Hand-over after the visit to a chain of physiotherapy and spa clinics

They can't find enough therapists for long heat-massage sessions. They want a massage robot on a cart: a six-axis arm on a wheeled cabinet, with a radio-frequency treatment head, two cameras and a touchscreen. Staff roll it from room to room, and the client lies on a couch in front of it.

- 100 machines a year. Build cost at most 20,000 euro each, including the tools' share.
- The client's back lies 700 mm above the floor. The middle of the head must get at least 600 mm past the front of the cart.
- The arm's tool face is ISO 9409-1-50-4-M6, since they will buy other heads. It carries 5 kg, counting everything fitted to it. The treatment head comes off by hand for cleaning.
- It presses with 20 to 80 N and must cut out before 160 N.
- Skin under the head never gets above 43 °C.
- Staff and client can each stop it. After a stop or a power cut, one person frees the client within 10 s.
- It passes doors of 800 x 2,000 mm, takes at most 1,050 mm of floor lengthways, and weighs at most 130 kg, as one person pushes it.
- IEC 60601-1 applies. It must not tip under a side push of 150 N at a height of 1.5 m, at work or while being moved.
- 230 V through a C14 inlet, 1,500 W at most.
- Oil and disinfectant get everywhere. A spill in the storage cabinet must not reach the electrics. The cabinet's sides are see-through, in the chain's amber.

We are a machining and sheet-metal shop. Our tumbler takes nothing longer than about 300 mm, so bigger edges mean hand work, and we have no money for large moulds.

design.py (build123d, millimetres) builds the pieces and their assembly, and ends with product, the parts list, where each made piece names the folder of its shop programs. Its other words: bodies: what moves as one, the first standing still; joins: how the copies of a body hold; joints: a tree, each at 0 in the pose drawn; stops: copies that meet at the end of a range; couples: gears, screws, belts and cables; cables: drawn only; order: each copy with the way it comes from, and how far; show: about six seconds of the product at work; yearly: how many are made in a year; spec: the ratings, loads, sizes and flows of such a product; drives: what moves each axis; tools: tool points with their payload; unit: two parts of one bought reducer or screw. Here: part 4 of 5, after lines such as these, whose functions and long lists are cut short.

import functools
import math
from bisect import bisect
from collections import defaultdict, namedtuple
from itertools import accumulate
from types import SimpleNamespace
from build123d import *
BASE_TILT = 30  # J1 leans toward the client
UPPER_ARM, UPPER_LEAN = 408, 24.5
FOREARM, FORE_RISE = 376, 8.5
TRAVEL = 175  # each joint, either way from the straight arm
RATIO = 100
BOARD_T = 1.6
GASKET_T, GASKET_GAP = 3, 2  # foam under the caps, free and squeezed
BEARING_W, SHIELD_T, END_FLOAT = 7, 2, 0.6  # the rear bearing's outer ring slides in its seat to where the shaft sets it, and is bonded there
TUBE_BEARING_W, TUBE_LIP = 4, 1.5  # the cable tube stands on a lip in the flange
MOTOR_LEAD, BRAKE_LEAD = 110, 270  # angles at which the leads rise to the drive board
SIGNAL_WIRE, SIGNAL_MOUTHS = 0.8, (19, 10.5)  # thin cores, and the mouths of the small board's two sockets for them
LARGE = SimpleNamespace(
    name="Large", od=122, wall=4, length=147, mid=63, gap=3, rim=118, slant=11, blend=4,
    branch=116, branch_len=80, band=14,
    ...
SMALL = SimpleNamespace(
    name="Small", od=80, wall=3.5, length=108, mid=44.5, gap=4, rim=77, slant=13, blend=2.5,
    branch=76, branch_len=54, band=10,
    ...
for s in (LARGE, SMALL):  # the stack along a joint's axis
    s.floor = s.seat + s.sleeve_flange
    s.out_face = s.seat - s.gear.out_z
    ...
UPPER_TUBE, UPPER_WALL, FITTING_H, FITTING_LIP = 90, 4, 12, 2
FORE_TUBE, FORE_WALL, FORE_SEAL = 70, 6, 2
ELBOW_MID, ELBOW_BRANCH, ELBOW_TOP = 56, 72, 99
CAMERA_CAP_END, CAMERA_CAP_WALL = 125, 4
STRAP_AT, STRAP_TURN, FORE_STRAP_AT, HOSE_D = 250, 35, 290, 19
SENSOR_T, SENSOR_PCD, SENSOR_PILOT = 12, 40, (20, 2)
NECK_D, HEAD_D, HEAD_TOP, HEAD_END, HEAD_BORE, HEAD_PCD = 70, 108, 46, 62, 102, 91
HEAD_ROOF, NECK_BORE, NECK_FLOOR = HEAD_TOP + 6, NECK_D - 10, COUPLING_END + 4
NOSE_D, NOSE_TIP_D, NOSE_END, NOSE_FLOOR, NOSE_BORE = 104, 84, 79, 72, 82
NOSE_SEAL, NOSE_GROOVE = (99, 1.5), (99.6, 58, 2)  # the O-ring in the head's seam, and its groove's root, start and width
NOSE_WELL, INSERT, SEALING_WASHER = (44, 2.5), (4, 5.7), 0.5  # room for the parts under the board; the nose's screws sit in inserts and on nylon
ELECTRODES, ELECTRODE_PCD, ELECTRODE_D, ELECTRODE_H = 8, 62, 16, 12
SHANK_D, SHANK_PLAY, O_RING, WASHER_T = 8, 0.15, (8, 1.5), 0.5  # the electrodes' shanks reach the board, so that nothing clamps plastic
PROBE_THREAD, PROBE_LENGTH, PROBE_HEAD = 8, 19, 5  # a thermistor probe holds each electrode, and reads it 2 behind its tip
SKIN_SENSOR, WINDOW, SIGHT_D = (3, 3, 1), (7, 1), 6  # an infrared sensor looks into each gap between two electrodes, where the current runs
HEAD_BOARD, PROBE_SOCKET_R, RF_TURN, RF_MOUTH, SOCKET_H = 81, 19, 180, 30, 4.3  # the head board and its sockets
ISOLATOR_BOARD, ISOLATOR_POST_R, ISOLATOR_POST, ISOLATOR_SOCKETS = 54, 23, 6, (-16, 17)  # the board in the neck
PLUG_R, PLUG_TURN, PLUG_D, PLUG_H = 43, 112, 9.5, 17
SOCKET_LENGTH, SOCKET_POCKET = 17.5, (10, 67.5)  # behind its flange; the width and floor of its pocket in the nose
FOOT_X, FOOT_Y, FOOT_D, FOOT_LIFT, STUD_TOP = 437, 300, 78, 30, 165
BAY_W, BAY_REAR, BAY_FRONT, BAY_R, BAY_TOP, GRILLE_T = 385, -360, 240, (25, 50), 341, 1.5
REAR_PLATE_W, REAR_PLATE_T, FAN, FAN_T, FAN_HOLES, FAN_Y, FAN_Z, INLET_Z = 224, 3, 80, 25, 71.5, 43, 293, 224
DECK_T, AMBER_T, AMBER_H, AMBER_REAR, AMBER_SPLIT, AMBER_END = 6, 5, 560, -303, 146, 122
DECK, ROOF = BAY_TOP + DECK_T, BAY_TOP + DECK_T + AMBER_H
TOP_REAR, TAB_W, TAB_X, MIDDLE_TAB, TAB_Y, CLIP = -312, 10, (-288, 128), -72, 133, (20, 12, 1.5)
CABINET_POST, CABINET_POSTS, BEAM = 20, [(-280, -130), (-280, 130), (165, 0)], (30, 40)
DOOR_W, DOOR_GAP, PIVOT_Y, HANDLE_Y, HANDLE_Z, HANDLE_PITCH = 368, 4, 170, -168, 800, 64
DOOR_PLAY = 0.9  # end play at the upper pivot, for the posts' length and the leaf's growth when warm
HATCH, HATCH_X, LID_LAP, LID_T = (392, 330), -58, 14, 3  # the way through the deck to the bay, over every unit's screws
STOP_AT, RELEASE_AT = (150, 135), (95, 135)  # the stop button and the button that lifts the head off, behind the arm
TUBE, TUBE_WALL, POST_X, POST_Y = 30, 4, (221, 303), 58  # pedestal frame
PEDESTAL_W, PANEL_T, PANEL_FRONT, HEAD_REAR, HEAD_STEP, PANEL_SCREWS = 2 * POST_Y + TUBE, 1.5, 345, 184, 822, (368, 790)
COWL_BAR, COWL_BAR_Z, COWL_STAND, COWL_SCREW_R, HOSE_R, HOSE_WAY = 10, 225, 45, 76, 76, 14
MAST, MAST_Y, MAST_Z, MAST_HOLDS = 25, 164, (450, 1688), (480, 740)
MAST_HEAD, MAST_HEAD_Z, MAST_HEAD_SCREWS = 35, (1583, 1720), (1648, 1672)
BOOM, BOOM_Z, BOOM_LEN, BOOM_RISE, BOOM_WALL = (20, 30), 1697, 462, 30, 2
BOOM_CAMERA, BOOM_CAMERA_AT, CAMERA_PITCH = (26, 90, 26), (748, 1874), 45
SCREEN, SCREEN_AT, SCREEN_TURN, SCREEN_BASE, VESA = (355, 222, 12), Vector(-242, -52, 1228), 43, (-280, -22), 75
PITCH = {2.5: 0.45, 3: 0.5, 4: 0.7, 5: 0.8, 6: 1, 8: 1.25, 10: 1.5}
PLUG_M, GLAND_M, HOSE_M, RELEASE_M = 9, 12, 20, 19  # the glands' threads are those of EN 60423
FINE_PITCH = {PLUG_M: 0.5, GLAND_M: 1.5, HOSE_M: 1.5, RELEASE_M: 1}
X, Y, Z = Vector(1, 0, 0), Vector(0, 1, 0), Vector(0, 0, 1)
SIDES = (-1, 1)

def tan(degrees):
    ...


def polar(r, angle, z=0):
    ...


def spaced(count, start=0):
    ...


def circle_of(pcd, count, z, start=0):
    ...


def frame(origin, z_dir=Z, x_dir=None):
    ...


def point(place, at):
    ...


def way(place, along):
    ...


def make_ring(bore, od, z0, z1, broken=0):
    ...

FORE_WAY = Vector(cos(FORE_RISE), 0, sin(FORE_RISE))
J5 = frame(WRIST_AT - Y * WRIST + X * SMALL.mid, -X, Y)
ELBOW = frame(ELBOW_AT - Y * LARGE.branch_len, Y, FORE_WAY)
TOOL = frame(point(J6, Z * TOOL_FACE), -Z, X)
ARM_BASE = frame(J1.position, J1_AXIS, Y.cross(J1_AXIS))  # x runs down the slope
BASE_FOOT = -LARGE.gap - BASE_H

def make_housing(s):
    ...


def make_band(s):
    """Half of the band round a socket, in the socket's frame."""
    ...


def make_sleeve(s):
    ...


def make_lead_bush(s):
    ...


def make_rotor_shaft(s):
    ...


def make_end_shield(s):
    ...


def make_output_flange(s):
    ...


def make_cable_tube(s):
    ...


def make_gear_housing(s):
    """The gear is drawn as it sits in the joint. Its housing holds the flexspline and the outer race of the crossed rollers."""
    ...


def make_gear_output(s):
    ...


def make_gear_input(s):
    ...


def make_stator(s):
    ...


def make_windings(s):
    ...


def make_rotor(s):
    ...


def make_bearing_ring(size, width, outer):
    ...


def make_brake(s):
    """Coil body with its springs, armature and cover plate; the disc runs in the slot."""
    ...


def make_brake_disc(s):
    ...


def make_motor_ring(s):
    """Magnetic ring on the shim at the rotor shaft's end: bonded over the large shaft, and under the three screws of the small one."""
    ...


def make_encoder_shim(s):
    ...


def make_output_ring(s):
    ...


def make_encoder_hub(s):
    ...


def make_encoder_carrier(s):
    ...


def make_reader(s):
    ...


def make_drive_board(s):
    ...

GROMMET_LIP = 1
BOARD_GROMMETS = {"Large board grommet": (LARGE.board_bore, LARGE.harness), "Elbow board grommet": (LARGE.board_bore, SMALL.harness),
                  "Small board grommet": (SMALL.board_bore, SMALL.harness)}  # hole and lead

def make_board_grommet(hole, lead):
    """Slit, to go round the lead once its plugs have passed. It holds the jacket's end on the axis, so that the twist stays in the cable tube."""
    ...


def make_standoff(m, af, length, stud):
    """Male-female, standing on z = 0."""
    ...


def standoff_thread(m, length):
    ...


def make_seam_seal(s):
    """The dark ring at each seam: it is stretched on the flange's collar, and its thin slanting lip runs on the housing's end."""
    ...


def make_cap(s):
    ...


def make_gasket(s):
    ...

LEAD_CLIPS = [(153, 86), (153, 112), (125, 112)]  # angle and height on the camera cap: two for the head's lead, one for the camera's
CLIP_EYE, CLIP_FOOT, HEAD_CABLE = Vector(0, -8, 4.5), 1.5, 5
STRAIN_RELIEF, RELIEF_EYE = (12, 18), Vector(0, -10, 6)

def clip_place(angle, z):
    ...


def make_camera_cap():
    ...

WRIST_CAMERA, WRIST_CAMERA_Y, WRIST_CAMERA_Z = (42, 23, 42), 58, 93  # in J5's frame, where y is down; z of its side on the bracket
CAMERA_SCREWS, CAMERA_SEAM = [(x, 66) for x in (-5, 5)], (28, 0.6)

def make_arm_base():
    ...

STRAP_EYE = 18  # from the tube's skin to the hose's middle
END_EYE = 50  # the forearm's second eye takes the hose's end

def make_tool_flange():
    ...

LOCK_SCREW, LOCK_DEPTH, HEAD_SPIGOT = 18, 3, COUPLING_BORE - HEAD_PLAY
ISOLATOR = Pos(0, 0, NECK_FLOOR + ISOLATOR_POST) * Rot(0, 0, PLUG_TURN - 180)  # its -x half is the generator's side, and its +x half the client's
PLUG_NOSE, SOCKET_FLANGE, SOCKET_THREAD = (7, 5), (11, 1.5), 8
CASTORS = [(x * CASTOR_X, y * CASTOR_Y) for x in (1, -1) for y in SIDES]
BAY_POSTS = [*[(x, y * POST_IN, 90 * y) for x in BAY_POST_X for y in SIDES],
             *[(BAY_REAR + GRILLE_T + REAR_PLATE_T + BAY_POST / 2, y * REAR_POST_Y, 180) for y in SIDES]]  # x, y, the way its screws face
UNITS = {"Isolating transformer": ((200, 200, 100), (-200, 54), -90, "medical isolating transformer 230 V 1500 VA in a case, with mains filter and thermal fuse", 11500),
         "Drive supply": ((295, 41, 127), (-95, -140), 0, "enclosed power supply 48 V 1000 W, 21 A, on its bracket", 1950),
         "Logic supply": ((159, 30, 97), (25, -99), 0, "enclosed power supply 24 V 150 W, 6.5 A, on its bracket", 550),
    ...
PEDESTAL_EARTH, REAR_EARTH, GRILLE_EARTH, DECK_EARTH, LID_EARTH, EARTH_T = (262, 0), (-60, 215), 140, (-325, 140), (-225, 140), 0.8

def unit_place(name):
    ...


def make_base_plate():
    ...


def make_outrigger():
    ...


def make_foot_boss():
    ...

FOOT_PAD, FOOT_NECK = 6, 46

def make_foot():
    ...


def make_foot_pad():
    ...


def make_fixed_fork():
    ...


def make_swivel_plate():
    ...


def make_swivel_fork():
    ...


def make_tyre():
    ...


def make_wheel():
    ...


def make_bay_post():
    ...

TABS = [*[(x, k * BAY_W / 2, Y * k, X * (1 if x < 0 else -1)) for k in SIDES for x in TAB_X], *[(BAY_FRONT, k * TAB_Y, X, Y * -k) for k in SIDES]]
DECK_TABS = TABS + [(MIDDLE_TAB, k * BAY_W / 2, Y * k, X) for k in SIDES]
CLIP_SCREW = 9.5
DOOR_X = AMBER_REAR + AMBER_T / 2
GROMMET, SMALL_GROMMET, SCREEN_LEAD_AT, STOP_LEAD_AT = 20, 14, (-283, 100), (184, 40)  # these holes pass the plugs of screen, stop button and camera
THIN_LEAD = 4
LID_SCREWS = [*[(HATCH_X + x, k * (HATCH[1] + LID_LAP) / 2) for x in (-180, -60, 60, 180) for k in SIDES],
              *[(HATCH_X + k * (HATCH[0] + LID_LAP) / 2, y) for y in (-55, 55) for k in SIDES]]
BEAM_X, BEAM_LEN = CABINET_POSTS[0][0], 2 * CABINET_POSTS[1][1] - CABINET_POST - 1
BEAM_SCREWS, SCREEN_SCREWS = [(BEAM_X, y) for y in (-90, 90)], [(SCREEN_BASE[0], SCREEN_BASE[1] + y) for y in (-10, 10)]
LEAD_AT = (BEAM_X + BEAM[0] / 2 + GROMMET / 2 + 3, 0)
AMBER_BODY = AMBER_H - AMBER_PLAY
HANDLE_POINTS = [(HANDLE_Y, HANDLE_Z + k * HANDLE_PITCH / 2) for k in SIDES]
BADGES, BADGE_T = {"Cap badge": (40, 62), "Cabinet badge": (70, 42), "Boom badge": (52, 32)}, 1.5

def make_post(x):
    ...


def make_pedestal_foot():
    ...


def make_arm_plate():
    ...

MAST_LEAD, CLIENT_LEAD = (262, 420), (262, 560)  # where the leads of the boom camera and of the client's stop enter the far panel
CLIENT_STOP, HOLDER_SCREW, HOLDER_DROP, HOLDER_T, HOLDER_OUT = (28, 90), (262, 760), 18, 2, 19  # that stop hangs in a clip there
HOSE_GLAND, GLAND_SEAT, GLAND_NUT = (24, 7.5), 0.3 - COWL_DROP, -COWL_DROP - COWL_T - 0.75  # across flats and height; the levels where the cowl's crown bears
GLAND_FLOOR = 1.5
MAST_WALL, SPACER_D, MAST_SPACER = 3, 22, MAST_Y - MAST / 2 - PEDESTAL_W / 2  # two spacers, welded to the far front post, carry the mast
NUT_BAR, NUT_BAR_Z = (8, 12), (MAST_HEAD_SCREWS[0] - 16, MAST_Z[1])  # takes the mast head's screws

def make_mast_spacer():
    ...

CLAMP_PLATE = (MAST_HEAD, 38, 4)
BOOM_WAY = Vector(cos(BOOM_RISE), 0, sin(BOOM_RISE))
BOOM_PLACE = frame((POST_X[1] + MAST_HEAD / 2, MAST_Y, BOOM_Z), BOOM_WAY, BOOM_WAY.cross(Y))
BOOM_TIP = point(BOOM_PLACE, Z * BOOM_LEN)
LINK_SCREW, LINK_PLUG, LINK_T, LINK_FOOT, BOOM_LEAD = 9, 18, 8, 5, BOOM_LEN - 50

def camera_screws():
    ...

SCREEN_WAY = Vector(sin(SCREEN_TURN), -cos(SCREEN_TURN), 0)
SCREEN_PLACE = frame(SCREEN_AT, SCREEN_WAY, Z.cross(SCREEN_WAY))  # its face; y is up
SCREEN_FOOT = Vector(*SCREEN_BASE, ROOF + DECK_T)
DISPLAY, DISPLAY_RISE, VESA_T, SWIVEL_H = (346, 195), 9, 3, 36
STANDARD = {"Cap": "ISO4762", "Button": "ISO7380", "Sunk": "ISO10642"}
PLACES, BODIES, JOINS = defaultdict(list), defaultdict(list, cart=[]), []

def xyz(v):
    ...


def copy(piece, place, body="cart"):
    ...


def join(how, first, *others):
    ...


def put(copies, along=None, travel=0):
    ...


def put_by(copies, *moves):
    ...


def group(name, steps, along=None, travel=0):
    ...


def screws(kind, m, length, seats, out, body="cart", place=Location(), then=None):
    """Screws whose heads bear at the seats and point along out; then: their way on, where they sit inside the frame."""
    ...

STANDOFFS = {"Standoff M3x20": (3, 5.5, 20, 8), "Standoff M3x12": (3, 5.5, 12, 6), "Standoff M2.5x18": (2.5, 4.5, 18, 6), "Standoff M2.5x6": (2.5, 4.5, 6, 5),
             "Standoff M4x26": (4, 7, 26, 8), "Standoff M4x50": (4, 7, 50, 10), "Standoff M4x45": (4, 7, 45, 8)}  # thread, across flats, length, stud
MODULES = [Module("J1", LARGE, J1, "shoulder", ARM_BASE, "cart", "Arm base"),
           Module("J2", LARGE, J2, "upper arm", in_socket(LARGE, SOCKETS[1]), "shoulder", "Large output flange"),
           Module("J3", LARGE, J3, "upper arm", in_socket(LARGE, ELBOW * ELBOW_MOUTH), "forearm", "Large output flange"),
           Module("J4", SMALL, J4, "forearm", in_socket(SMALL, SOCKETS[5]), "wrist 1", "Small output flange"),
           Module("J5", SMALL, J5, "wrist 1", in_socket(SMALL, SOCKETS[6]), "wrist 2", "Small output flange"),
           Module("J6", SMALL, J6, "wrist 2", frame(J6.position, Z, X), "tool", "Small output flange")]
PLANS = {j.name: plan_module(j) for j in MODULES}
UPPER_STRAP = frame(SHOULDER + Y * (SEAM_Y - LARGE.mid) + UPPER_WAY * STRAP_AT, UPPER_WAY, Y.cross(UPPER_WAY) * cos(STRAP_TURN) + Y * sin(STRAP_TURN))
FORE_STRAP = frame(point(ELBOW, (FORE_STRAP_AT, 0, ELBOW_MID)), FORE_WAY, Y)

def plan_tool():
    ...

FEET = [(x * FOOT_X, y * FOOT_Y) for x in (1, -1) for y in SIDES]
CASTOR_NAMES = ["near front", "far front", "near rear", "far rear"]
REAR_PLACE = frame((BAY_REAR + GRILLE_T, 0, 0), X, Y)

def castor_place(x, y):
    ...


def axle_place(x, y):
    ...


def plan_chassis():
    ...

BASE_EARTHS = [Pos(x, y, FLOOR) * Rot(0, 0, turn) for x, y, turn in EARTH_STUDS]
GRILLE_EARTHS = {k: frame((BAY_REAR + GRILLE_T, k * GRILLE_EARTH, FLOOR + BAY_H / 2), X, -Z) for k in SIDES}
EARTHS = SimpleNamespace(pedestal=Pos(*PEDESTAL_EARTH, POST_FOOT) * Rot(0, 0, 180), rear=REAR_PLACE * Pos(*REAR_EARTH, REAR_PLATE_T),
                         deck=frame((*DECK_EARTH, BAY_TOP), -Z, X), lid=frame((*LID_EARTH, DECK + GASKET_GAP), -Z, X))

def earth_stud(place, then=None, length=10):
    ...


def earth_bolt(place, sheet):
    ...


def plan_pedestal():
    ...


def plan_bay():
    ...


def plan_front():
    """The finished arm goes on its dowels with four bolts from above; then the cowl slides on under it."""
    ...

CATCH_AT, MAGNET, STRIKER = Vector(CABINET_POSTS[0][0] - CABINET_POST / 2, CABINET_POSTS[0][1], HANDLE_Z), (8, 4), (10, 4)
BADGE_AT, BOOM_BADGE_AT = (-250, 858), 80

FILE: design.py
def plan_cabinet():
    deck = [put(copy("Deck", Pos(0, 0, BAY_TOP))), put([copy("Grommet", Pos(*at, BAY_TOP)) for at in (SCREEN_LEAD_AT, STOP_LEAD_AT)], Z, 10),
            put([copy("Cabinet post", Pos(x, y, DECK)) for x, y in CABINET_POSTS], Z, 10),
            screws("Sunk", 5, 16, [(x, y, BAY_TOP) for x, y in CABINET_POSTS], -Z), *earth_stud(EARTHS.deck, length=8)]
    lid = [put(copy("Deck lid", Pos(0, 0, DECK + GASKET_GAP))), *earth_bolt(EARTHS.lid, LID_T)]
    leaf, striker = copy("Door", frame((AMBER_REAR, 0, 0), X, Y), "door"), copy("Striker", frame(CATCH_AT - X * MAGNET[1], -X), "door")
    pivots = [copy("Door pivot", frame((DOOR_X, PIVOT_Y, z), Z * k, X), "door") for z, k in ((DECK, 1), (ROOF - DOOR_PLAY, -1))]
    magnet = copy("Catch magnet", frame(CATCH_AT, -X))
    join("glue", leaf, striker, *pivots)
    join("glue", magnet, "Cabinet post-1")
    door = [put(leaf), put(pivots[0], -Z, 20), put(pivots[1], Z, 20), put(striker, X, 5),
            put(copy("Door handle", frame((AMBER_REAR, HANDLE_Y, HANDLE_Z), -X, Z), "door"), -X, 5),
            screws("Button", 4, 12, [(AMBER_REAR + AMBER_T, y, z) for y, z in HANDLE_POINTS], X, "door")]
    stop, release = [Pos(*at, ROOF + DECK_T) for at in (STOP_AT, RELEASE_AT)]
    steps = [{"group": "deck", "steps": deck}, put_by("@deck", Z * 10, X * -620), screws("Sunk", 5, 16, [(x, y, DECK) for x, y, _ in BAY_POSTS], Z),
             put(copy("Lid gasket", Pos(0, 0, DECK)), Z, 10), *group("lid", lid, Z, 15),
             screws("Button", 4, 10, [(x, y, DECK + GASKET_GAP + LID_T) for x, y in LID_SCREWS], Z), put(magnet, -X, 10), *group("door", door, Z, 8),
             put_by(copy("Top", Pos(0, 0, ROOF)), Z * 8, X * -560), screws("Sunk", 5, 16, [(x, y, ROOF + DECK_T) for x, y in CABINET_POSTS], Z),
             put_by(copy("Screen beam", frame((BEAM_X, BEAM_LEN / 2, ROOF - BEAM[1] / 2), -Y, X)), X * 40, Y * -320),
             screws("Sunk", 5, 16, [(x, y, ROOF + DECK_T) for x, y in BEAM_SCREWS], Z),
             put(copy("Grommet", Pos(*LEAD_AT, ROOF)), Z, 10), put([copy("Stop button", stop), copy("Stop button head", stop)], Z, 50), put(copy("Stop button nut", stop), -Z, 45),
             put(copy("Release button", release), Z, 35), put(copy("Release button nut", release * frame(Z * -DECK_T, -Z)), -Z, 30), *plan_screen()]
    middle = DECK + AMBER_BODY / 2
    for k in SIDES:
        side, corner = copy("Amber side", frame((0, k * (BAY_W - AMBER_T) / 2 + AMBER_T / 2, middle), -Y, X)), copy("Amber corner", Pos(0, 0, middle) * Rot(90 + 90 * k, 0, 0))
        join("glue", side, corner)
        steps += [put_by(corner, X * 10, Y * (90 * k)), put(side, Y * k, 10)]
    for tab in DECK_TABS:
        x, y, out, side = tab
        seats = [Vector(x, y, z + DECK_T / 2) + side * CLIP_SCREW for z in [BAY_TOP] + [ROOF] * (tab in TABS)]
        steps += [put([copy("Panel clip", frame(at, out, side)) for at in seats], out, 5), screws("Button", 3, 8, [at + out * CLIP[2] for at in seats], out)]
    badge = copy("Cabinet badge", frame((BADGE_AT[0], -BAY_W / 2, BADGE_AT[1]), -Y, X))
    join("glue", badge, "Amber side-1")
    return steps + [put(badge, -Y, 5)]


def plan_screen():
    vesa = [(i * VESA / 2, j * VESA / 2, -SCREEN[2] - VESA_T) for i in SIDES for j in SIDES]
    return [put([copy("Screen arm base", Pos(SCREEN_FOOT)), copy("Screen arm", Pos(SCREEN_FOOT), "screen")], Z, 10),
            screws("Cap", 6, 55, [(x, y, ROOF - BEAM[1]) for x, y in SCREEN_SCREWS], -Z, then=Vector(80, -260, 0)),
            put([copy(piece, SCREEN_PLACE, "screen") for piece in ("Screen", "Display", "Screen plug")], SCREEN_WAY, 10),
            screws("Button", 4, 8, vesa, -Z, "screen", SCREEN_PLACE)]


def plan_mast():
    mast = Pos(POST_X[1], MAST_Y, 0)
    head, boom = copy("Mast head", mast), copy("Boom", BOOM_PLACE)
    badge = copy("Boom badge", frame(point(BOOM_PLACE, Z * BOOM_BADGE_AT) - Y * BOOM[0] / 2, -Y, BOOM_WAY))
    link_screw = point(BOOM_PLACE, Z * (BOOM_LEN - LINK_SCREW))
    join("weld", head, boom)
    join("glue", badge, boom)
    tube, nut_bar = copy("Mast", mast), copy("Nut bar", mast * Pos(MAST_WALL + (NUT_BAR[0] - MAST) / 2, 0, NUT_BAR_Z[0]))
    join("glue", nut_bar, tube)
    return [*group("mast", [put(tube), put(nut_bar, Z, 60)], Y, 10), screws("Cap", 8, 16, [(POST_X[1], MAST_Y - MAST / 2 + MAST_WALL, z) for z in MAST_HOLDS], Y, then=Y * 20),
            *group("boom", [put(head), put(boom, BOOM_WAY, 10)], Z, MAST_Z[1] - MAST_HEAD_Z[0] + 5),
            put(copy("Clamp plate", frame((POST_X[1] - MAST_HEAD / 2, MAST_Y, sum(MAST_HEAD_SCREWS) / 2), -X, Y)), -X, 5),
            screws("Button", 4, 20, [(POST_X[1] - MAST_HEAD / 2 - CLAMP_PLATE[2], MAST_Y, z) for z in MAST_HEAD_SCREWS], -X), put(badge, -Y, 5),
            put(copy("Small grommet", BOOM_PLACE * frame((BOOM_WALL - BOOM[1] / 2, 0, BOOM_LEAD), -X)), way(BOOM_PLACE, -X), 6),
            put(copy("Small grommet", frame((MAST_LEAD[0], PEDESTAL_W / 2, MAST_LEAD[1]), Y)), Y, 6),
            put(copy("Camera link", Pos(BOOM_TIP)), BOOM_WAY, LINK_PLUG + 4), screws("Button", 4, 25, [link_screw - Y * BOOM[0] / 2], -Y),
            put(copy("Nut M4", frame(link_screw + Y * BOOM[0] / 2, Y)), Y, 8),
            put(copy("Boom camera", Pos(BOOM_CAMERA_AT[0], MAST_Y, BOOM_CAMERA_AT[1])), -Z, 10), screws("Button", 3, 8, [at + Z * LINK_FOOT for at in camera_screws()], Z)]


ORDER = [*plan_chassis(), *plan_pedestal(), *plan_bay(), *plan_front(), *plan_cabinet(), *plan_mast(), *plan_tool()]


# ---------------------------------------------------------------- Cables
def on(body, place, *corners):
    return [(body, point(place, at)) for at in corners]


def in_cart(*corners):
    return on("cart", Location(), *corners)


def cable(d, finish, corners, radius=None):
    """Straight runs from corner to corner, joined by bends of that radius where there is room."""
    ways = [(b[1] - a[1]).normalized() for a, b in zip(corners, corners[1:])]
    runs = [(b[1] - a[1]).length for a, b in zip(corners, corners[1:])]
    wants = [0, *((radius or 4 * d) * tan(a.get_angle(b) / 2) for a, b in zip(ways, ways[1:])), 0]
    shares = [min(1, run / max(a + b, 1e-6)) for run, a, b in zip(runs, wants, wants[1:])]
    through = [(*corners[0], ways[0])]
    for k, (body, at) in enumerate(corners[1:-1], 1):
        cut = wants[k] * min(shares[k - 1], shares[k])
        through += [(body, at - ways[k - 1] * cut, ways[k - 1]), (body, at + ways[k] * cut, ways[k])]
    through.append((*corners[-1], ways[-1]))
    kept = [p for p, after in zip(through, through[1:]) if (after[1] - p[1]).length > 1] + through[-1:]
    return {"d": d, "finish": finish, "through": [[body, xyz(at), xyz(along)] for body, at, along in [through[0], *kept[1:]]]}


def riser(s):
    """The radius at which leads run between the motor sleeve and the housing's wall."""
    return (s.sleeve / 2 + s.od / 2 - s.wall) / 2 + 0.7


def to_branch(j, reach):
    """The jacket, from under the drive board's notch into the branch."""
    s, r = j.s, riser(j.s)
    return on(j.body, j.place, (r, 0, s.carrier_z), (r, 0, s.mid), (reach, 0, s.mid))


def through_tube(j):
    """The jacket, from the drive board's grommet down the cable tube and out of the flange."""
    top = j.s.board_z + BOARD_T + GROMMET_LIP
    return on(j.body, j.place, (0, 0, top), (0, 0, j.s.carrier_z)) + on(j.out_body, j.place, (0, 0, j.s.spigot_end + 8))


def harness_cores(j):
    """From each jacket's end the cores run side by side to their sockets; a small joint's CAN pair and control rail have sockets of their own."""
    s, r, top = j.s, riser(j.s), j.s.board_z + BOARD_T
    level, d = top + s.plug_z, s.wire
    inner = [(d, -s.bus_out, level)] + [(SIGNAL_WIRE, SIGNAL_MOUTHS[1], top + 1.5)] * (s is SMALL)
    outer = [(d, s.bus_in, level)] + [(SIGNAL_WIRE, SIGNAL_MOUTHS[0], s.board_z - 1.5)] * (s is SMALL)
    runs = [(d, [(0, 0, s.board_z), (0, 0, top + 4 * s.wire), (x - math.copysign(2 * d, x), 0, z), (x, 0, z)]) for d, x, z in inner]
    runs += [(d, [(r, 0, s.carrier_z - 2), (r, 0, z), (x, 0, z)]) for d, x, z in outer]
    return [cable(d, "grey rubber", on(j.body, j.place, *run), 3 * d) for d, run in runs]


def joint_leads(j):
    """Three phase wires, which turn about under the board, the brake's pair and the encoder's flat tail."""
    s, d, r, leads = j.s, j.s.wire, riser(j.s), []
    under, above = s.board_z - 2.5, s.board_z + BOARD_T + 1
    for k, colour in enumerate(("orange", "yellow", "blue")):
        x, turn, aside = (k - 1) * s.pin_pitch, s.motor_mouth - s.plug - (3 + k) * d, polar((k - 1) * d, MOTOR_LEAD + 90)
        down = [polar(radius, MOTOR_LEAD, z) + aside for radius, z in ((r, under), (r, s.lead_z + 1), (s.motor.od / 2 - s.motor.rim, s.lead_z + 1))]
        back = -s.pin_pitch - (6 + k) * d
        leads.append(cable(d, colour + " rubber", on(j.body, j.place, (x, s.motor_mouth + s.plug, s.board_z - 1), (x, turn, under), (back, turn, under), *down), 3 * d))
    for k, colour in zip(SIDES, ("red", "black")):
        run = ((s.brake_mouth, above), (r, above), (r, s.shield_top + 3), (s.brake.od / 2, s.shield_top + 3))
        leads.append(cable(1.3, colour + " rubber", on(j.body, j.place, *[polar(radius, BRAKE_LEAD, z) + X * k for radius, z in run])))
    (mouth, y), low, high = s.reader_mouth, s.reader_z + 0.3, s.board_z - 1.5
    rim, out = [-math.sqrt(radius ** 2 - y ** 2) for radius in (s.reader / 2, s.od / 2 - s.wall - 1.5)]
    return [*leads, cable(1, "grey rubber", on(j.body, j.place, (rim, y, low), (out, y, low), (out, y, high), (mouth, y, high)), 3)]


def terminal(unit, y=0, row=0):
    length, _, height = UNITS[unit][0]
    return point(unit_place(unit), (length / 2 - 12 + 3.5 * row, y, height + 8))


def over(start, end, z):
    return [start, Vector(start.X, start.Y, z), Vector(end.X, end.Y, z), end]


def up_pedestal(start, level, x, y):
    """From a terminal in the bay, in between the rear posts and up."""
    return in_cart(start, (start.X, start.Y, level), (POST_X[0] - 45, y, level), (x, y, level))


def arm_cables():
    j1, j2, j3, j4, j5, j6 = MODULES
    large, small, black = LARGE.harness, SMALL.harness, "black rubber"
    below = point(ARM_BASE, (0, 0, BASE_FOOT - 55))
    elbow = on("forearm", ELBOW, (0, 0, ELBOW_MID))
    return [cable(large, black, [*up_pedestal(terminal("Safety unit", 11, 1), 298, below.X, 0), ("cart", below), *through_tube(j1)[::-1]], 3 * large),
            cable(large, black, to_branch(j1, 70)[:-1] + through_tube(j2)[::-1], 3 * large),
            cable(large, black, to_branch(j2, 100) + to_branch(j3, 100)[::-1]),
            cable(small, black, through_tube(j3) + elbow + to_branch(j4, 70)[::-1], 3 * small),
            cable(small, black, through_tube(j4) + to_branch(j5, 50)[-2::-1], 3 * small),
            cable(small, black, through_tube(j5) + to_branch(j6, 50)[-2::-1], 3 * small),
            cable(small, black, through_tube(j6) + on("tool", TOOL, (0, 0, -3)), 3 * small),
            *[c for j in MODULES for c in harness_cores(j) + joint_leads(j)]]


ELBOW_BOW = [(518, 25, 1300), (549, 100, 1365), (675, 80, 1402)]  # the hose bows out behind the elbow, and is slack even with the arm straight
LEAD_LOOP = [(690, 60, 1462), (690, 130, 1440), (745, 120, 1415), (745, 40, 1470), (765, -60, 1462)]  # behind the wrist

# The head's lead hangs in a loop behind the tool: 420 from the strain relief to the plug, where J5 and J6 at the ends of their ranges take 360
HEAD_LOOP = [(926, -168, 1388), (918, -105, 1387), (903, -64, 1385), (903, -64, 1342), (915, -103, 1342), (921, -140, 1380), (900, -174, 1379)]


def through_clip(k):
    """Toward the joint's output."""
    eye, reach = (CLIP_EYE, 6) if k else (RELIEF_EYE, STRAIN_RELIEF[1] / 2 + 2)
    return on("wrist 1", J5 * clip_place(*LEAD_CLIPS[k]), eye + X * reach, eye - X * reach)


def hose_and_leads():
    """The head's lead and the wrist camera's are two cables from end to end; they share only the hose, and leave it in a loop that lets J4 turn."""
    black, eye, fore_eye = "black rubber", UPPER_TUBE / 2 + STRAP_EYE, FORE_TUBE / 2 + STRAP_EYE
    mouth, end = point(ARM_BASE, (HOSE_R, 0, GLAND_SEAT + GLAND_FLOOR)), point(FORE_STRAP, polar(fore_eye, END_EYE, -20))
    hose = [("cart", mouth), *on("cart", ARM_BASE, (HOSE_R, 0, 58)), *in_cart((456, 0, 1006)), *on("upper arm", Location(), (498, -38, 1082)),
            *on("upper arm", UPPER_STRAP, (eye, 0, -42), (eye, 0, 45)), *on("forearm", Location(), *ELBOW_BOW),
            *on("forearm", FORE_STRAP, (fore_eye, 0, -40), (fore_eye, 0, 25)), *on("forearm", Location(), (890, 98, 1428), (815, 185, 1470)),
            *on("forearm", FORE_STRAP, polar(fore_eye, END_EYE, 42)), ("forearm", end)]
    rise = point(ARM_BASE, (HOSE_R, 0, BASE_FOOT - 50))
    plug = on("tool", TOOL, polar(PLUG_R, PLUG_TURN, HEAD_TOP - PLUG_H - 18), polar(PLUG_R, PLUG_TURN, HEAD_TOP - PLUG_H))
    to_head = [*through_clip(1), *through_clip(0), *on("wrist 1", Location(), (880, -178, 1398)), *on("wrist 2", Location(), *HEAD_LOOP),
               *on("tool", Location(), (930, -174, 1345)), *plug]
    camera = Vector(-WRIST_CAMERA[0] / 2, WRIST_CAMERA_Y, WRIST_CAMERA_Z - WRIST_CAMERA[2] / 2)
    to_camera = [*through_clip(2), *on("wrist 1", J5, (-38, 50, 92), camera - X * 14, camera + X * 4)]
    found = [cable(HOSE_D, "#7d87a3 plastic", hose, 3 * HOSE_D)]  # the hose is corrugated
    for d, k, source, level, tail in ((HEAD_CABLE, 1, terminal("Therapy generator", -42), 306, to_head), (THIN_LEAD, -1, terminal("Computer", 18, 1), 312, to_camera)):
        aside, y = Z * 3 * k, 16 + 3 * k
        loop = [*on("forearm", Location(), *[at + aside for at in (end, end - FORE_WAY * 30, *LEAD_LOOP)]), *on("wrist 1", J5, (-40, 16 - 5 * k, CAMERA_CAP_END + 16))]
        lead = cable(d, black, [*up_pedestal(source, level, rise.X, y), *in_cart((rise.X, y, 700), (rise.X, 3 * k, 780), rise + Y * 3 * k, mouth + Y * 3 * k)])
        in_hose = cable(d, black, [(body, at + Y * 3 * k) for body, at in hose], 3 * HOSE_D)
        lead["through"] += in_hose["through"][1:-1] + cable(d, black, loop + tail, 20)["through"]
        found.append(lead)
    return found


def head_leads():
    """From the socket, four cores go to the isolator board and the RF pair to the head board; a flat lead joins the boards, and each probe has its pair.
    What crosses the seam is long enough to lay the nose beside the body."""
    def lead(d, colour, aside, corners):
        return cable(d, colour + " rubber", on("tool", TOOL, *[polar(r, angle, z) + polar(aside, angle + 90) for r, angle, z in corners]), 3 * d)

    back, level, top, sockets = HEAD_TOP + SOCKET_LENGTH, HEAD_ROOF + 3, NOSE_FLOOR - BOARD_T, ISOLATOR.position.Z + BOARD_T + SOCKET_H
    out = [(r, PLUG_TURN, z) for r, z in ((PLUG_R, back), (PLUG_R, back + 3.1), (PLUG_R - 6.2, back + 3.1), (PLUG_R - 6.2, level))]
    to_isolator = [(-ISOLATOR_SOCKETS[0], PLUG_TURN, z) for z in (level, sockets)]
    to_poles = [*[(32, angle, level) for angle in (60, 0, 300, 240)], (22, RF_TURN, level), (22, RF_TURN, top - 1.6), (RF_MOUTH, RF_TURN, top - 1.6)]
    between = [*[(ISOLATOR_SOCKETS[1], PLUG_TURN + 180, z) for z in (sockets, HEAD_ROOF - 2)], *[(24, angle, HEAD_ROOF - 2) for angle in (350, 50)],
               (0, 0, HEAD_ROOF + 1), (0, 0, top - SOCKET_H)]
    probe, bow = top - WASHER_T - PROBE_HEAD, level + 4
    pair = [(ELECTRODE_PCD / 2, probe), (ELECTRODE_PCD / 2, bow), (PROBE_SOCKET_R, bow), (PROBE_SOCKET_R, top - SOCKET_H)]
    return [*[lead(1, colour, k - 0.5, out + to_isolator) for k, colour in enumerate(("red", "black", "white", "blue"))],
            *[lead(1, "orange", k - 2.5, out + to_poles) for k in range(2)], lead(1, "grey", 0, between),
            *[lead(SIGNAL_WIRE, "white", k / 2, [(r, angle, z) for r, z in pair]) for angle in spaced(ELECTRODES, 180 / ELECTRODES) for k in SIDES]]


def earth_leads():
    def ends(place):
        return [point(place, (x, 0, EARTH_T + 2.4)) for x in (20, 32)]

    def lead(a, b, *between):
        return [*ends(a), *between, *ends(b)[::-1]]

    inlet, near, front, far = BASE_EARTHS
    pin = point(REAR_PLACE, (0, INLET_Z - 12, 26))
    runs = [[*ends(inlet), ends(inlet)[1] + Z * 50, pin + X * 12 + Y * 25, pin + X * 12, pin], lead(near, EARTHS.rear, (-335, -26, 190)),
            lead(near, GRILLE_EARTHS[-1], (-335, -40, 170), (-325, -120, 180)), lead(front, EARTHS.pedestal, (175, -12, 168), (205, 0, 168)), lead(far, GRILLE_EARTHS[1], (-325, 152, 180)),
            lead(far, EARTHS.deck, (-316, 156, 180), (-312, 156, 290), (-285, 140, 310)),
            lead(EARTHS.lid, EARTHS.deck, (-180, 140, 310), (-200, 60, 270), (-270, 80, 270), (-275, 140, 320))]  # long enough to lay the lid aside
    return [cable(3, "#9acd32 rubber", in_cart(*run)) for run in runs]

def cart_cables():
    black, brown, red, blue, grey = [f"{colour} rubber" for colour in ("black", "brown", "red", "blue", "grey")]
    inlet, mains = point(REAR_PLACE, (0, INLET_Z + 12, 26)), terminal("Isolating transformer", -70)
    lead_hole, down = point(BOOM_PLACE, (-BOOM[1] / 2, 0, BOOM_LEAD)), way(BOOM_PLACE, -X)
    boom_lead = [Vector(BOOM_CAMERA_AT[0] - BOOM_CAMERA[0] / 2, MAST_Y - 30, BOOM_CAMERA_AT[1] + 6), (708, MAST_Y - 26, 1880), (694, MAST_Y - 6, 1862),
                 lead_hole + down * 14, lead_hole - down * 15, (POST_X[1] + 25, MAST_Y, BOOM_Z + 4), (POST_X[1] + 6, MAST_Y, BOOM_Z - 3),
                 (POST_X[1] + 5, MAST_Y + 4, MAST_Z[1] - 40), (POST_X[1] + 5, MAST_Y + 4, MAST_LEAD[1]),
                 (MAST_LEAD[0], MAST_Y - 45, MAST_LEAD[1]), (MAST_LEAD[0], 30, MAST_LEAD[1])]
    plug = point(SCREEN_PLACE, (0, -SCREEN[1] / 2 + 30, -SCREEN[2]))
    screen_lead = [*on("screen", Location(), plug, plug - SCREEN_WAY * 14, (-292, -5, 1090), (-268, -6, 1065), (-294, 2, 1025), (-284, 8, 980)),
                   *in_cart((*LEAD_AT, 950), (*LEAD_AT, 880), (BEAM_X + 16, 130, 830), (BEAM_X + 16, 130, 440), *[(*SCREEN_LEAD_AT, z) for z in (385, 300)],
                            terminal("Computer", -8, -1) + Z * 50, terminal("Computer", -8, -1))]
    stop, release = [Vector(*at, ROOF + DECK_T - depth) for at, depth in ((STOP_AT, 47), (RELEASE_AT, 30))]
    relay = terminal("Safety unit", 4, 1)
    stop_lead = [stop, (stop.X, stop.Y, 800), *[(*STOP_LEAD_AT, z) for z in (760, 324)], (relay.X, relay.Y, 324), relay]
    x, hang = CLIENT_LEAD[0], PEDESTAL_W / 2 + PANEL_T + HOLDER_OUT
    client_lead = [(x, hang, HOLDER_SCREW[1] - HOLDER_DROP + 8 - CLIENT_STOP[1]), (x + 16, hang, 600), (x + 16, hang, 480), (x + 16, hang + 36, 480),
                   (x, hang + 36, CLIENT_LEAD[1]), (x, -14, CLIENT_LEAD[1])]  # it is coiled, and reaches the couch
    transformer, safety, generator, logic, controller = "Isolating transformer", "Safety unit", "Therapy generator", "Logic supply", "Arm controller"
    links = [(6, brown, (transformer, 20), ("Drive supply", -9), 300), (5, brown, (transformer, 45), (logic, -7, -1), 307), (5, brown, (transformer, 70), (generator, 30), 300),
             (7, red, ("Drive supply", 8), (safety, -10, -1), 302), (5, red, ("Release battery", 8), (safety, -11, 1), 316), (4, red, (logic, -7, 1), ("Release battery", -8), 308),
             (4, red, ("Release battery", 0), (controller, -28), 330), (4, red, (logic, 7, 1), ("Computer", 8, 1), 318), (4, blue, (controller, 0), ("Computer", 0, 1), 324),
             (4, grey, (controller, 14), (safety, 4, -1), 290), (3, grey, (safety, 11, -1), (generator, -25), 310), (4, red, (logic, 7, -1), (safety, -3, -1), 290),
             (4, blue, ("Computer", 8, -1), (generator, 0), 330)]
    fans = [[*[point(REAR_PLACE, (k * FAN_Y, FAN_Z - FAN / 2 + 1, out)) for out in (27, 40)], (-300, k * FAN_Y, 288), *[terminal(logic, 0, k) + Z * z for z in (41, 0)]] for k in SIDES]
    return [cable(8, black, in_cart(inlet, inlet + X * 20, (inlet.X + 20, 0, 285), (mains.X, mains.Y, 285), mains)), *earth_leads(),
            *[cable(d, finish, in_cart(*over(terminal(*a), terminal(*b), z))) for d, finish, a, b, z in links],
            *[cable(1.5, finish, in_cart(*[Vector(at) + Y * side for at in run])) for run in fans for finish, side in ((red, -1), (black, 1))],
            cable(THIN_LEAD, black, in_cart(*boom_lead) + up_pedestal(terminal("Computer", 18, -1), 319, MAST_LEAD[0], 30)[::-1], 14),
            cable(THIN_LEAD, black, screen_lead, 30), cable(THIN_LEAD, grey, in_cart(*stop_lead)),
            cable(3, grey, in_cart(release, release - Z * 55, stop - Z * 38 - X * 6, stop - X * 6)),
            cable(THIN_LEAD, grey, in_cart(*client_lead) + up_pedestal(terminal(safety, -3, 1), 330, x, -14)[::-1])]


# ---------------------------------------------------------------- What each piece is
WHITE, BLUE, BLACK, SILVER, AMBER = "white paint", "#b4d2ea plastic", "black paint", "anodised aluminium", "#52290f plastic"
ALU, CAST, SHEET_ALU, STEEL = "aluminium 6061-T6", "aluminium A356", "aluminium 5052-H32", "mild steel S235"


def made(name, material, finish, **words):
    return {name: {"folder": name.lower().replace(" ", "_"), "material": material, "finish": finish, **words}}


def bought(name, sold_as, material, finish, grams, threads=()):
    return {name: {"bought": sold_as, "material": material, "finish": finish, "grams": grams, **({"threads": list(threads)} if threads else {})}}


def thread(m, start, along, length, male=False, pitch=None):
    return {"male": male, "d": m, "pitch": pitch or PITCH[m], "from": xyz(start), "to": xyz(Vector(start) + along * length)}


def gland_thread(m, length):
    return thread(m, (0, 0, 0), -Z, length, True, FINE_PITCH[m])


def nut_thread(m, height):
    return thread(m, (0, 0, 0), Z, height, False, FINE_PITCH[m])


def joint_pieces(s):
    n, g, m = s.name, s.gear, s.motor
    gear = f"high-torque strain wave reducer with crossed roller bearing, size {g.size}, {RATIO} to 1, {s.rated} N m average and {s.peak} N m peak, hollow shaft {g.bore}, output with two dowel holes"
    motor = f"frameless torque motor {m.od} x {m.stack}, bore {m.bore}, {m.torque} N m at {m.amps[0]} A, {m.amps[1]} A peak, 48 V"
    bearing = "BEARING 6805" if s is SMALL else f"thin section bearing {s.bearing[0]} x {s.bearing[1]} x {BEARING_W}"
    tube_bearing = f"shielded thin section bearing {s.tube_bearing[0]} x {s.tube_bearing[1]} x {TUBE_BEARING_W}"
    brake = f"spring-applied hollow-shaft brake {s.brake.torque} N m, 48 V, bore {s.bearing[0]}, {s.brake.od} x {s.brake.t}"
    return (made(f"{n} housing", CAST, WHITE) | made(f"{n} motor sleeve", ALU, "aluminium") | made(f"{n} rotor shaft", "steel C45", "blackened steel")
            | made(f"{n} end shield", ALU, "aluminium") | made(f"{n} output flange", ALU, "aluminium") | made(f"{n} cable tube", ALU, "aluminium")
            | made(f"{n} cap", "ABS", BLUE) | made(f"{n} gasket", "foam", "light grey foam") | made(f"{n} band", SHEET_ALU, WHITE)
            | made(f"{n} drive board", "FR4", "green") | made(f"{n} encoder carrier", ALU, "aluminium") | made(f"{n} encoder hub", ALU, "aluminium")
            | made(f"{n} encoder shim", "stainless steel 304", "stainless steel")
            | bought(f"{n} gear housing", gear, "alloy steel", "grey steel", g.grams[0])
            | bought(f"{n} gear output", gear, "bearing steel", "bright steel", g.grams[1], [thread(g.m, at, Z, 1.5 * g.m) for at in circle_of(g.out_pcd, g.n, s.out_face)])
            | bought(f"{n} gear input", gear, "alloy steel", "bright steel", g.grams[2], [thread(3, at, -Z, g.in_depth) for at in circle_of(g.in_pcd, 6, s.in_face)])
            | bought(f"{n} stator", motor, "laminated silicon steel", "steel", m.grams[0]) | bought(f"{n} windings", motor, "copper, potted", "copper", m.grams[1])
            | bought(f"{n} rotor", motor, "steel ring with neodymium magnets", "nickel", m.grams[2])
            | bought(f"{n} bearing inner ring", bearing, "bearing steel", "bright steel", round(0.4 * s.bearing[0]))
            | bought(f"{n} bearing outer ring", bearing, "bearing steel", "bright steel", round(0.6 * s.bearing[0]))
            | bought(f"{n} tube bearing inner ring", tube_bearing, "bearing steel", "bright steel", round(0.11 * s.tube_bearing[0], 1))
            | bought(f"{n} tube bearing outer ring", tube_bearing, "bearing steel", "bright steel", round(0.16 * s.tube_bearing[0], 1))
            | bought(f"{n} brake", brake, "steel", "blackened steel", s.brake.grams[0]) | bought(f"{n} brake disc", brake, "steel with friction lining", "grey steel", s.brake.grams[1])
            | bought(f"{n} motor encoder ring", f"magnetic encoder ring for a {s.bearing[0]} mm shaft", "steel with a magnetised track", "blackened steel", round(0.6 * s.bearing[0]))
            | bought(f"{n} output encoder ring", f"absolute magnetic encoder ring, bore {s.output_ring[0]}", "steel with a magnetised track", "blackened steel", round(0.2 * s.output_ring[1]))
            | bought(f"{n} encoder reader", f"dual magnetic encoder read head 3.3 V, 19 bit, {s.reader} mm, with a flat tail", "FR4", "blue plastic", round(0.14 * s.reader))
            | bought(f"{n} lead bush", f"slit silicone sleeve {s.bush} x 0.6", "silicone", "white rubber", 0.1)
            | bought(f"{n} seam seal", f"V-ring lip seal {s.collar} x {s.od - 1} x {s.gap}", "rubber NBR", "#6f747c rubber", round(0.06 * s.od)))


def cart_pieces():
    fixed, swivel = "fixed castor, 100 x 32 PU, plate 90 x 66, 150 kg", "swivel castor with brake, 100 x 32 PU, plate 90 x 66, 150 kg"
    foot, stop = "levelling foot M10 x 90, 78 mm disc, 500 kg", "emergency stop button for a 22 mm hole, 40 mm mushroom, two NC contacts"
    screen, arm = "15.6 inch touchscreen 24 V 15 W, VESA 75", "monitor arm with friction swivel, VESA 75, 4 kg"
    pieces = {}
    for names, material, finish in (
            (("Base plate", "Outrigger", "Foot boss", "Pedestal foot", "Rear post", "Front post", "Arm plate", "Mast spacer"), STEEL, BLACK),
            (("Near pedestal side", "Far pedestal side", "Pedestal back", "Pedestal front"), SHEET_ALU, BLACK),
            (("Bay post", "Cowl bar", "Screen beam", "Nut bar"), ALU, "aluminium"), (("Cabinet post", "Deck", "Top", "Mast", "Mast head", "Boom"), ALU, SILVER),
            (("Grille", "Rear plate", "Deck lid", "Clamp plate"), SHEET_ALU, SILVER), (("Cowl cover",), SHEET_ALU, WHITE), (("Lid gasket",), "foam", "dark grey foam"),
            (("Panel clip",), "stainless steel 304", "stainless steel"), (("Cowl", "Skirt"), "ABS", "white plastic"),
            (("Amber side", "Amber corner", "Door"), "acrylic", AMBER),
            (tuple(BADGES), "acrylic", "black plastic"), (("Cowl ring",), "acrylic", "#8b93a6 plastic"),
            (("Camera link",), "PA12", "#b9babd paint")):
        for name in names:
            pieces |= made(name, material, finish)
    for name, (*_, sold_as, grams) in UNITS.items():
        pieces |= bought(name, sold_as, "steel case", "grey steel", grams)
    for name, (m, af, length, stud) in STANDOFFS.items():
        pieces |= bought(name, f"brass standoff M{m} x {length}, male-female, stud {stud}, hexagon {af}", "brass", "brass", round(af * af * length / 160, 1),
                         [thread(m, (0, 0, 0), -Z, stud, True), thread(m, (0, 0, length), -Z, standoff_thread(m, length))])
    for kind, sold_as in (("Fixed", fixed), ("Swivel", swivel)):
        pieces |= (bought(f"{kind} fork", sold_as, "steel", BLACK, 380) | bought(f"{kind} wheel", sold_as, "aluminium", "chrome", 170)
                   | bought(f"{kind} tyre", sold_as, "polyurethane", "black rubber", 110))
    return (pieces | bought("Swivel plate", swivel, "steel", BLACK, 230)
            | bought("Foot", foot, "stainless steel", "stainless steel", 310, [thread(10, (0, 0, FOOT_NECK), Z, STUD_TOP - FOOT_LIFT - FOOT_NECK, True)])
            | bought("Foot pad", foot, "rubber NBR", "black rubber", 35)
            | bought("Fan", "fan 80 x 25, 24 V 2 W", "PBT", "black plastic", 80)
            | bought("Mains inlet", "IEC 60320 C14 inlet with two-pole switch and two fuses T8 A, 250 V 10 A", "PA6", "black plastic", 30)
            | bought("Earth terminal", "ring terminal for M5, bare, 2.5 mm2", "tinned copper", "tin", 1)
            | bought("Lock washer", "toothed lock washer for M5", "spring steel", "zinc steel", 0.3)
            | bought("Grommet", f"sealing grommet with a skin, for a {GROMMET} mm hole in {DECK_T} mm", "rubber EPDM", "black rubber", 3)
            | bought("Small grommet", f"sealing grommet with a skin, for a {SMALL_GROMMET} mm hole in {PANEL_T} mm", "rubber EPDM", "black rubber", 0.8)
            | bought("Hose gland", f"low conduit fitting M20 x 1.5 for {HOSE_D} mm corrugated hose", "PA6", "white plastic", 4, [gland_thread(HOSE_M, 11)])
            | bought("Hose gland nut", "locknut M20 x 1.5", "PA6", "white plastic", 2, [nut_thread(HOSE_M, 5)])
            | bought("Lead gland", "cable gland M12 x 1.5, cable 3.5 to 7 mm", "PA6", "black plastic", 4, [gland_thread(GLAND_M, 8)])
            | bought("Lead gland nut", "locknut M12 x 1.5", "PA6", "black plastic", 1, [nut_thread(GLAND_M, 5)])
            | bought("Client stop", "hand-held stop switch with two NC contacts, on a 3 m coiled lead", "ABS", "red plastic", 90)
            | bought("Stop holder", f"spring clip for a {CLIENT_STOP[0]} mm grip", "PA6", "black plastic", 4)
            | bought("Release button", "stainless push button for a 19 mm hole, momentary, two NO contacts, 60 V DC 3 A", "stainless steel 304", "stainless steel", 25, [gland_thread(RELEASE_M, 16)])
            | bought("Release button nut", "fixing nut M19 x 1", "nickel brass", "nickel", 4, [nut_thread(RELEASE_M, 3)])
            | bought("Door pivot", "glass door pivot shoe for 5 mm, 5 mm pin", "zinc", "chrome", 18)
            | bought("Door handle", "bow handle, 64 mm centres, M4", "aluminium", "chrome", 25, [thread(4, (k * HANDLE_PITCH / 2, 0, 0), Z, 9) for k in SIDES])
            | {"Catch magnet": {"bought": f"MAGNET {MAGNET[0]}x{MAGNET[1]}"}} | bought("Striker", f"steel striker disc {STRIKER[0]} x {STRIKER[1]} for a magnet", "steel", "zinc steel", 2.4)
            | bought("Stop button", stop, "PA6", "black plastic", 42, [thread(22, (0, 0, -0.5), -Z, 15, True, 1.5)]) | bought("Stop button head", stop, "PA6", "red plastic", 14)
            | bought("Stop button nut", "fixing ring M22 x 1.5", "PA6", "grey plastic", 4, [thread(22, (0, 0, -DECK_T), -Z, 6, False, 1.5)])
            | bought("Screen", screen, "aluminium and plastic", "black plastic", 900, [thread(4, (i * VESA / 2, k * VESA / 2, -SCREEN[2]), Z, 7) for i in SIDES for k in SIDES])
            | bought("Display", screen, "glass", "#a9bfd8 plastic", 300) | bought("Screen plug", screen, "plastic", "grey plastic", 15)
            | bought("Screen arm base", arm, "aluminium", BLACK, 110, [thread(6, (x - SCREEN_BASE[0], y - SCREEN_BASE[1], 0), Z, 14) for x, y in SCREEN_SCREWS])
            | bought("Screen arm", arm, "aluminium", BLACK, 750)
            | bought("Boom camera", "colour and depth camera 90 x 26 x 26, USB 5 V 3.5 W", "aluminium", SILVER, 75,
                     [thread(3, (0, k * CAMERA_PITCH / 2, BOOM_CAMERA[2] / 2), -Z, 4) for k in SIDES]))


def arm_pieces():
    camera = "close-range colour and depth camera 42 x 42 x 23, USB 5 V 2 W"
    connector = "watertight push-pull circular connector M9 x 0.5, keyed, 6 poles, 250 V 2.5 A, panel socket with its seal, and plug"
    return (joint_pieces(LARGE) | joint_pieces(SMALL) | made("Arm base", ALU, "#e9e9ec paint") | made("Upper tube", ALU, WHITE) | made("Tube fitting", ALU, WHITE)
            | made("Elbow", CAST, WHITE) | made("Forearm tube", ALU, WHITE) | made("Camera cap", ALU, "#8e8e90 anodised aluminium") | made("Camera bracket", SHEET_ALU, SILVER)
            | made("Tool flange", ALU, SILVER) | made("Coupling", ALU, SILVER) | made("Head body", ALU, SILVER) | made("Head nose", "ABS", "#f6ebe4 plastic")
            | made("Electrode", "stainless steel 304", "stainless steel") | made("Head board", "FR4", "green") | made("Isolator board", "FR4", "green")
            | made("Tool band", SHEET_ALU, "#b4b7ba paint", folder="small_band")
            | bought("Skin sensor", "infrared thermometer MLX90632, 3 x 3 x 1, 3.3 V, I2C, 50 degree field, medical accuracy", "moulded chip package", "black plastic", 0.03)
            | bought("Sensor window", f"infrared window {WINDOW[0]} x {WINDOW[1]}, zinc sulphide, insulating", "glass", "#e9e3c4 plastic", 0.16)
            | bought("Electrode probe", f"screw-in thermistor probe M4 x {PROBE_LENGTH}, NTC 10k 1%, insulated for 1.5 kV, with lead and plug", "stainless steel 304", "stainless steel", 2.5,
                     [thread(4, (0, 0, 0), -Z, PROBE_THREAD, True)])
            | bought("Forearm seal", f"sealing ring for a {FORE_TUBE} mm tube, {FORE_SEAL} x {FORE_SEAL}", "rubber NBR", "#6f747c rubber", 2)
            | bought("Upper hose holder", f"strap clamp for a {UPPER_TUBE} mm tube, with clip for {HOSE_D} mm conduit", "PA6", "#c3c3c8 plastic", 22)
            | bought("Forearm hose holder", f"strap clamp for a {FORE_TUBE} mm tube, with two clips for {HOSE_D} mm conduit", "PA6", "#c3c3c8 plastic", 22)
            | bought("Lead clip", "cable clip for 4 to 5 mm, M3", "PA6", "black plastic", 0.7)
            | bought("Strain relief", f"strain-relief gland for a {HEAD_CABLE} mm lead, on an M3 foot", "brass", "nickel", 14)
            | bought("Head socket", connector, "brass", "nickel", 5, [gland_thread(PLUG_M, SOCKET_THREAD)]) | bought("Head plug", connector, "brass", "nickel", 8)
            | bought("Wrist camera", camera, "aluminium", SILVER, 55, [thread(3, (x, y, WRIST_CAMERA_Z), -Z, 6) for x, y in CAMERA_SCREWS])
            | bought("Wrist camera lens", camera, "plastic", "black plastic", 5)
            | bought("Force sensor", "six-axis force and torque sensor 500 N, 20 N m, 12 to 60 V, CAN with terminator, ISO 9409-1-50-4-M6", "aluminium", SILVER, 140,
                     [thread(4, at, -Z, 7) for at in circle_of(SENSOR_PCD, 4, SENSOR_T)])
            | bought("Lock screw", "knurled thumb screw M5 x 18, cone point", "stainless steel", "stainless steel", 10, [thread(5, (0, 0, 0), Z, LOCK_SCREW, True)]))


def standard_pieces():
    pieces = {name: {"bought": f"{STANDARD[name.split()[0]]} {name.split()[-1]}"} for name in PLACES if name.split()[0] in STANDARD and name.split()[1] == "screw"}
    pieces |= {name: {"bought": name.replace("Dowel", "ISO2338")} for name in PLACES if name.startswith("Dowel")}
    for name, (hole, lead) in BOARD_GROMMETS.items():
        pieces |= bought(name, f"slit grommet for a {hole} mm hole in {BOARD_T} mm, for a {lead} mm lead", "rubber EPDM", "black rubber", round(hole * hole / 280, 1))
    pieces |= bought("Low screw M3x40", "low-head socket screw M3 x 40, DIN 7984", "steel", "blackened steel", 2.3, [thread(3, (0, 0, 0), -Z, 40, True)])
    codes = {"Nut M4": "ISO4032 M4", "Nut M5": "ISO4032 M5", "Lock nut M4": "ISO10511 M4", "Wave washer": "DIN137 M4", "Sealing washer": "NYLON M3",
             "Insert M3": f"INSERT M3x{INSERT[1]}", "O-ring": f"ORING {O_RING[0]}x{O_RING[1]}", "Nose O-ring": f"ORING {NOSE_SEAL[0]}x{NOSE_SEAL[1]}"}
    return pieces | {name: {"bought": code} for name, code in codes.items()}


# ---------------------------------------------------------------- What moves
BENT = {"J2": UPPER_LEAN - BASE_TILT, "J3": 90 - FORE_RISE - UPPER_LEAN, "J4": FORE_RISE, "J5": 0}
DOOR_OPEN = 163.7


def hinge(name, parent, child, place, **words):
    return {"name": name, "type": "hinge", "on": parent, "moves": child, "at": xyz(place.position), "axis": xyz(way(place, Z)), **words}


def joints():
    found = []
    for j in MODULES:
        parent, child = (j.out_body, j.body) if j.name in ("J1", "J2") else (j.body, j.out_body)
        axis = frame(j.place.position, Y) if j.name in ("J2", "J3", "J4") else j.place
        found += [hinge(j.name, parent, child, axis, range=[k * TRAVEL - BENT.get(j.name, 0) for k in SIDES]), hinge(j.name + " rotor", j.body, j.name + " rotor", axis)]
    for name, (x, y), foot in zip(CASTOR_NAMES, CASTORS, FEET):
        found += [hinge(name + " swivel", "cart", name + " swivel", castor_place(x, y))] * (x < 0)
        found += [hinge(name + " wheel", "cart" if x > 0 else name + " swivel", name + " wheel", axle_place(x, y)),
                  hinge(name + " foot", "cart", name + " foot", frame((*foot, FOOT_LIFT), -Z), type="screw", pitch=PITCH[10], range=[0, 360 * FOOT_LIFT / PITCH[10]])]
    return found + [hinge("door", "cart", "door", frame((DOOR_X, PIVOT_Y, DECK), -Z), range=[0, DOOR_OPEN], holds_by=["Striker-1", "Catch magnet-1"]),
                    hinge("screen", "cart", "screen", Pos(SCREEN_FOOT), range=[-60, 60], holds_by=["Screen arm-1", "Screen arm base-1"])]


def copies(name, shape):
    return [place * shape for place in PLACES[name]]


if __name__ == "__main__":
    assembly = Compound(children=[
        *copies("Large gear housing", make_gear_housing(LARGE)),  # Large gear housing
        *copies("Large gear output", make_gear_output(LARGE)),  # Large gear output
        *copies("Large gear input", make_gear_input(LARGE)),  # Large gear input
        *copies("Large rotor shaft", make_rotor_shaft(LARGE)),  # Large rotor shaft
        *copies("Large rotor", make_rotor(LARGE)),  # Large rotor
        *copies("Large motor sleeve", make_sleeve(LARGE)),  # Large motor sleeve
        *copies("Large stator", make_stator(LARGE)),  # Large stator
        *copies("Large windings", make_windings(LARGE)),  # Large windings
        *copies("Arm base", make_arm_base()),  # Arm base
        *copies("Large cable tube", make_cable_tube(LARGE)),  # Large cable tube
        *copies("Large seam seal", make_seam_seal(LARGE)),  # Large seam seal
        *copies("Large bearing inner ring", make_bearing_ring(LARGE.bearing, BEARING_W, outer=False)),  # Large bearing inner ring
        *copies("Large bearing outer ring", make_bearing_ring(LARGE.bearing, BEARING_W, outer=True)),  # Large bearing outer ring
        *copies("Large end shield", make_end_shield(LARGE)),  # Large end shield
        *copies("Large encoder shim", make_encoder_shim(LARGE)),  # Large encoder shim
        *copies("Large motor encoder ring", make_motor_ring(LARGE)),  # Large motor encoder ring
        *copies("Large output encoder ring", make_output_ring(LARGE)),  # Large output encoder ring
        *copies("Large lead bush", make_lead_bush(LARGE)),  # Large lead bush
        *copies("Large housing", make_housing(LARGE)),  # Large housing
        *copies("Standoff M3x20", make_standoff(*STANDOFFS["Standoff M3x20"])),  # Standoff M3x20
        *copies("Large brake", make_brake(LARGE)),  # Large brake
        *copies("Large brake disc", make_brake_disc(LARGE)),  # Large brake disc
        *copies("Large encoder reader", make_reader(LARGE)),  # Large encoder reader
        *copies("Large encoder carrier", make_encoder_carrier(LARGE)),  # Large encoder carrier
        *copies("Large encoder hub", make_encoder_hub(LARGE)),  # Large encoder hub
        *copies("Large tube bearing inner ring", make_bearing_ring(LARGE.tube_bearing, TUBE_BEARING_W, outer=False)),  # Large tube bearing inner ring
        *copies("Large tube bearing outer ring", make_bearing_ring(LARGE.tube_bearing, TUBE_BEARING_W, outer=True)),  # Large tube bearing outer ring
        *copies("Standoff M3x12", make_standoff(*STANDOFFS["Standoff M3x12"])),  # Standoff M3x12
        *copies("Large drive board", make_drive_board(LARGE)),  # Large drive board
        *copies("Large gasket", make_gasket(LARGE)),  # Large gasket
        *copies("Large cap", make_cap(LARGE)),  # Large cap
        *copies("Large output flange", make_output_flange(LARGE)),  # Large output flange
        *copies("Small gear housing", make_gear_housing(SMALL)),  # Small gear housing
        *copies("Small gear output", make_gear_output(SMALL)),  # Small gear output
        *copies("Small gear input", make_gear_input(SMALL)),  # Small gear input
        *copies("Small rotor shaft", make_rotor_shaft(SMALL)),  # Small rotor shaft
        *copies("Small rotor", make_rotor(SMALL)),  # Small rotor
        *copies("Small motor sleeve", make_sleeve(SMALL)),  # Small motor sleeve
        *copies("Small stator", make_stator(SMALL)),  # Small stator
        *copies("Small windings", make_windings(SMALL)),  # Small windings
        *copies("Small output flange", make_output_flange(SMALL)),  # Small output flange
        *copies("Small cable tube", make_cable_tube(SMALL)),  # Small cable tube
        *copies("Small seam seal", make_seam_seal(SMALL)),  # Small seam seal
        *copies("Small bearing inner ring", make_bearing_ring(SMALL.bearing, BEARING_W, outer=False)),  # Small bearing inner ring
        *copies("Small bearing outer ring", make_bearing_ring(SMALL.bearing, BEARING_W, outer=True)),  # Small bearing outer ring
        *copies("Small end shield", make_end_shield(SMALL)),  # Small end shield
        *copies("Small encoder shim", make_encoder_shim(SMALL)),  # Small encoder shim
        *copies("Small motor encoder ring", make_motor_ring(SMALL)),  # Small motor encoder ring
        *copies("Small output encoder ring", make_output_ring(SMALL)),  # Small output encoder ring
        *copies("Small lead bush", make_lead_bush(SMALL)),  # Small lead bush
        *copies("Small housing", make_housing(SMALL)),  # Small housing
        *copies("Standoff M2.5x18", make_standoff(*STANDOFFS["Standoff M2.5x18"])),  # Standoff M2.5x18
        *copies("Small brake", make_brake(SMALL)),  # Small brake
        *copies("Small brake disc", make_brake_disc(SMALL)),  # Small brake disc
        *copies("Small encoder reader", make_reader(SMALL)),  # Small encoder reader
        *copies("Small encoder carrier", make_encoder_carrier(SMALL)),  # Small encoder carrier
        *copies("Small encoder hub", make_encoder_hub(SMALL)),  # Small encoder hub
        *copies("Small tube bearing inner ring", make_bearing_ring(SMALL.tube_bearing, TUBE_BEARING_W, outer=False)),  # Small tube bearing inner ring
        *copies("Small tube bearing outer ring", make_bearing_ring(SMALL.tube_bearing, TUBE_BEARING_W, outer=True)),  # Small tube bearing outer ring
        *copies("Standoff M2.5x6", make_standoff(*STANDOFFS["Standoff M2.5x6"])),  # Standoff M2.5x6
        *copies("Small drive board", make_drive_board(SMALL)),  # Small drive board
        *copies("Small gasket", make_gasket(SMALL)),  # Small gasket
        *copies("Small cap", make_cap(SMALL)),  # Small cap
        *copies("Large board grommet", make_board_grommet(*BOARD_GROMMETS["Large board grommet"])),  # Large board grommet
        *copies("Elbow board grommet", make_board_grommet(*BOARD_GROMMETS["Elbow board grommet"])),  # Elbow board grommet
        *copies("Small board grommet", make_board_grommet(*BOARD_GROMMETS["Small board grommet"])),  # Small board grommet
        *copies("Camera cap", make_camera_cap()),  # Camera cap
        *copies("Tool flange", make_tool_flange()),  # Tool flange
        *copies("Tool band", make_band(SMALL)),  # Tool band
        *copies("Base plate", make_base_plate()),  # Base plate
        *copies("Bay post", make_bay_post()),  # Bay post
        *copies("Outrigger", make_outrigger()),  # Outrigger
        *copies("Foot boss", make_foot_boss()),  # Foot boss
        *copies("Fixed fork", make_fixed_fork()),  # Fixed fork
        *copies("Fixed wheel", make_wheel()),  # Fixed wheel
        *copies("Fixed tyre", make_tyre()),  # Fixed tyre
        *copies("Foot", make_foot()),  # Foot
        *copies("Foot pad", make_foot_pad()),  # Foot pad
        *copies("Swivel plate", make_swivel_plate()),  # Swivel plate
        *copies("Swivel fork", make_swivel_fork()),  # Swivel fork
        *copies("Swivel wheel", make_wheel()),  # Swivel wheel
        *copies("Swivel tyre", make_tyre()),  # Swivel tyre
        *copies("Pedestal foot", make_pedestal_foot()),  # Pedestal foot
        *copies("Arm plate", make_arm_plate()),  # Arm plate
        *copies("Rear post", make_post(POST_X[0])),  # Rear post
        *copies("Front post", make_post(POST_X[1])),  # Front post
        *copies("Mast spacer", make_mast_spacer()),  # Mast spacer
        *copies("Lock washer", make_ring(5.3, 10, 0, EARTH_T)),  # Lock washer
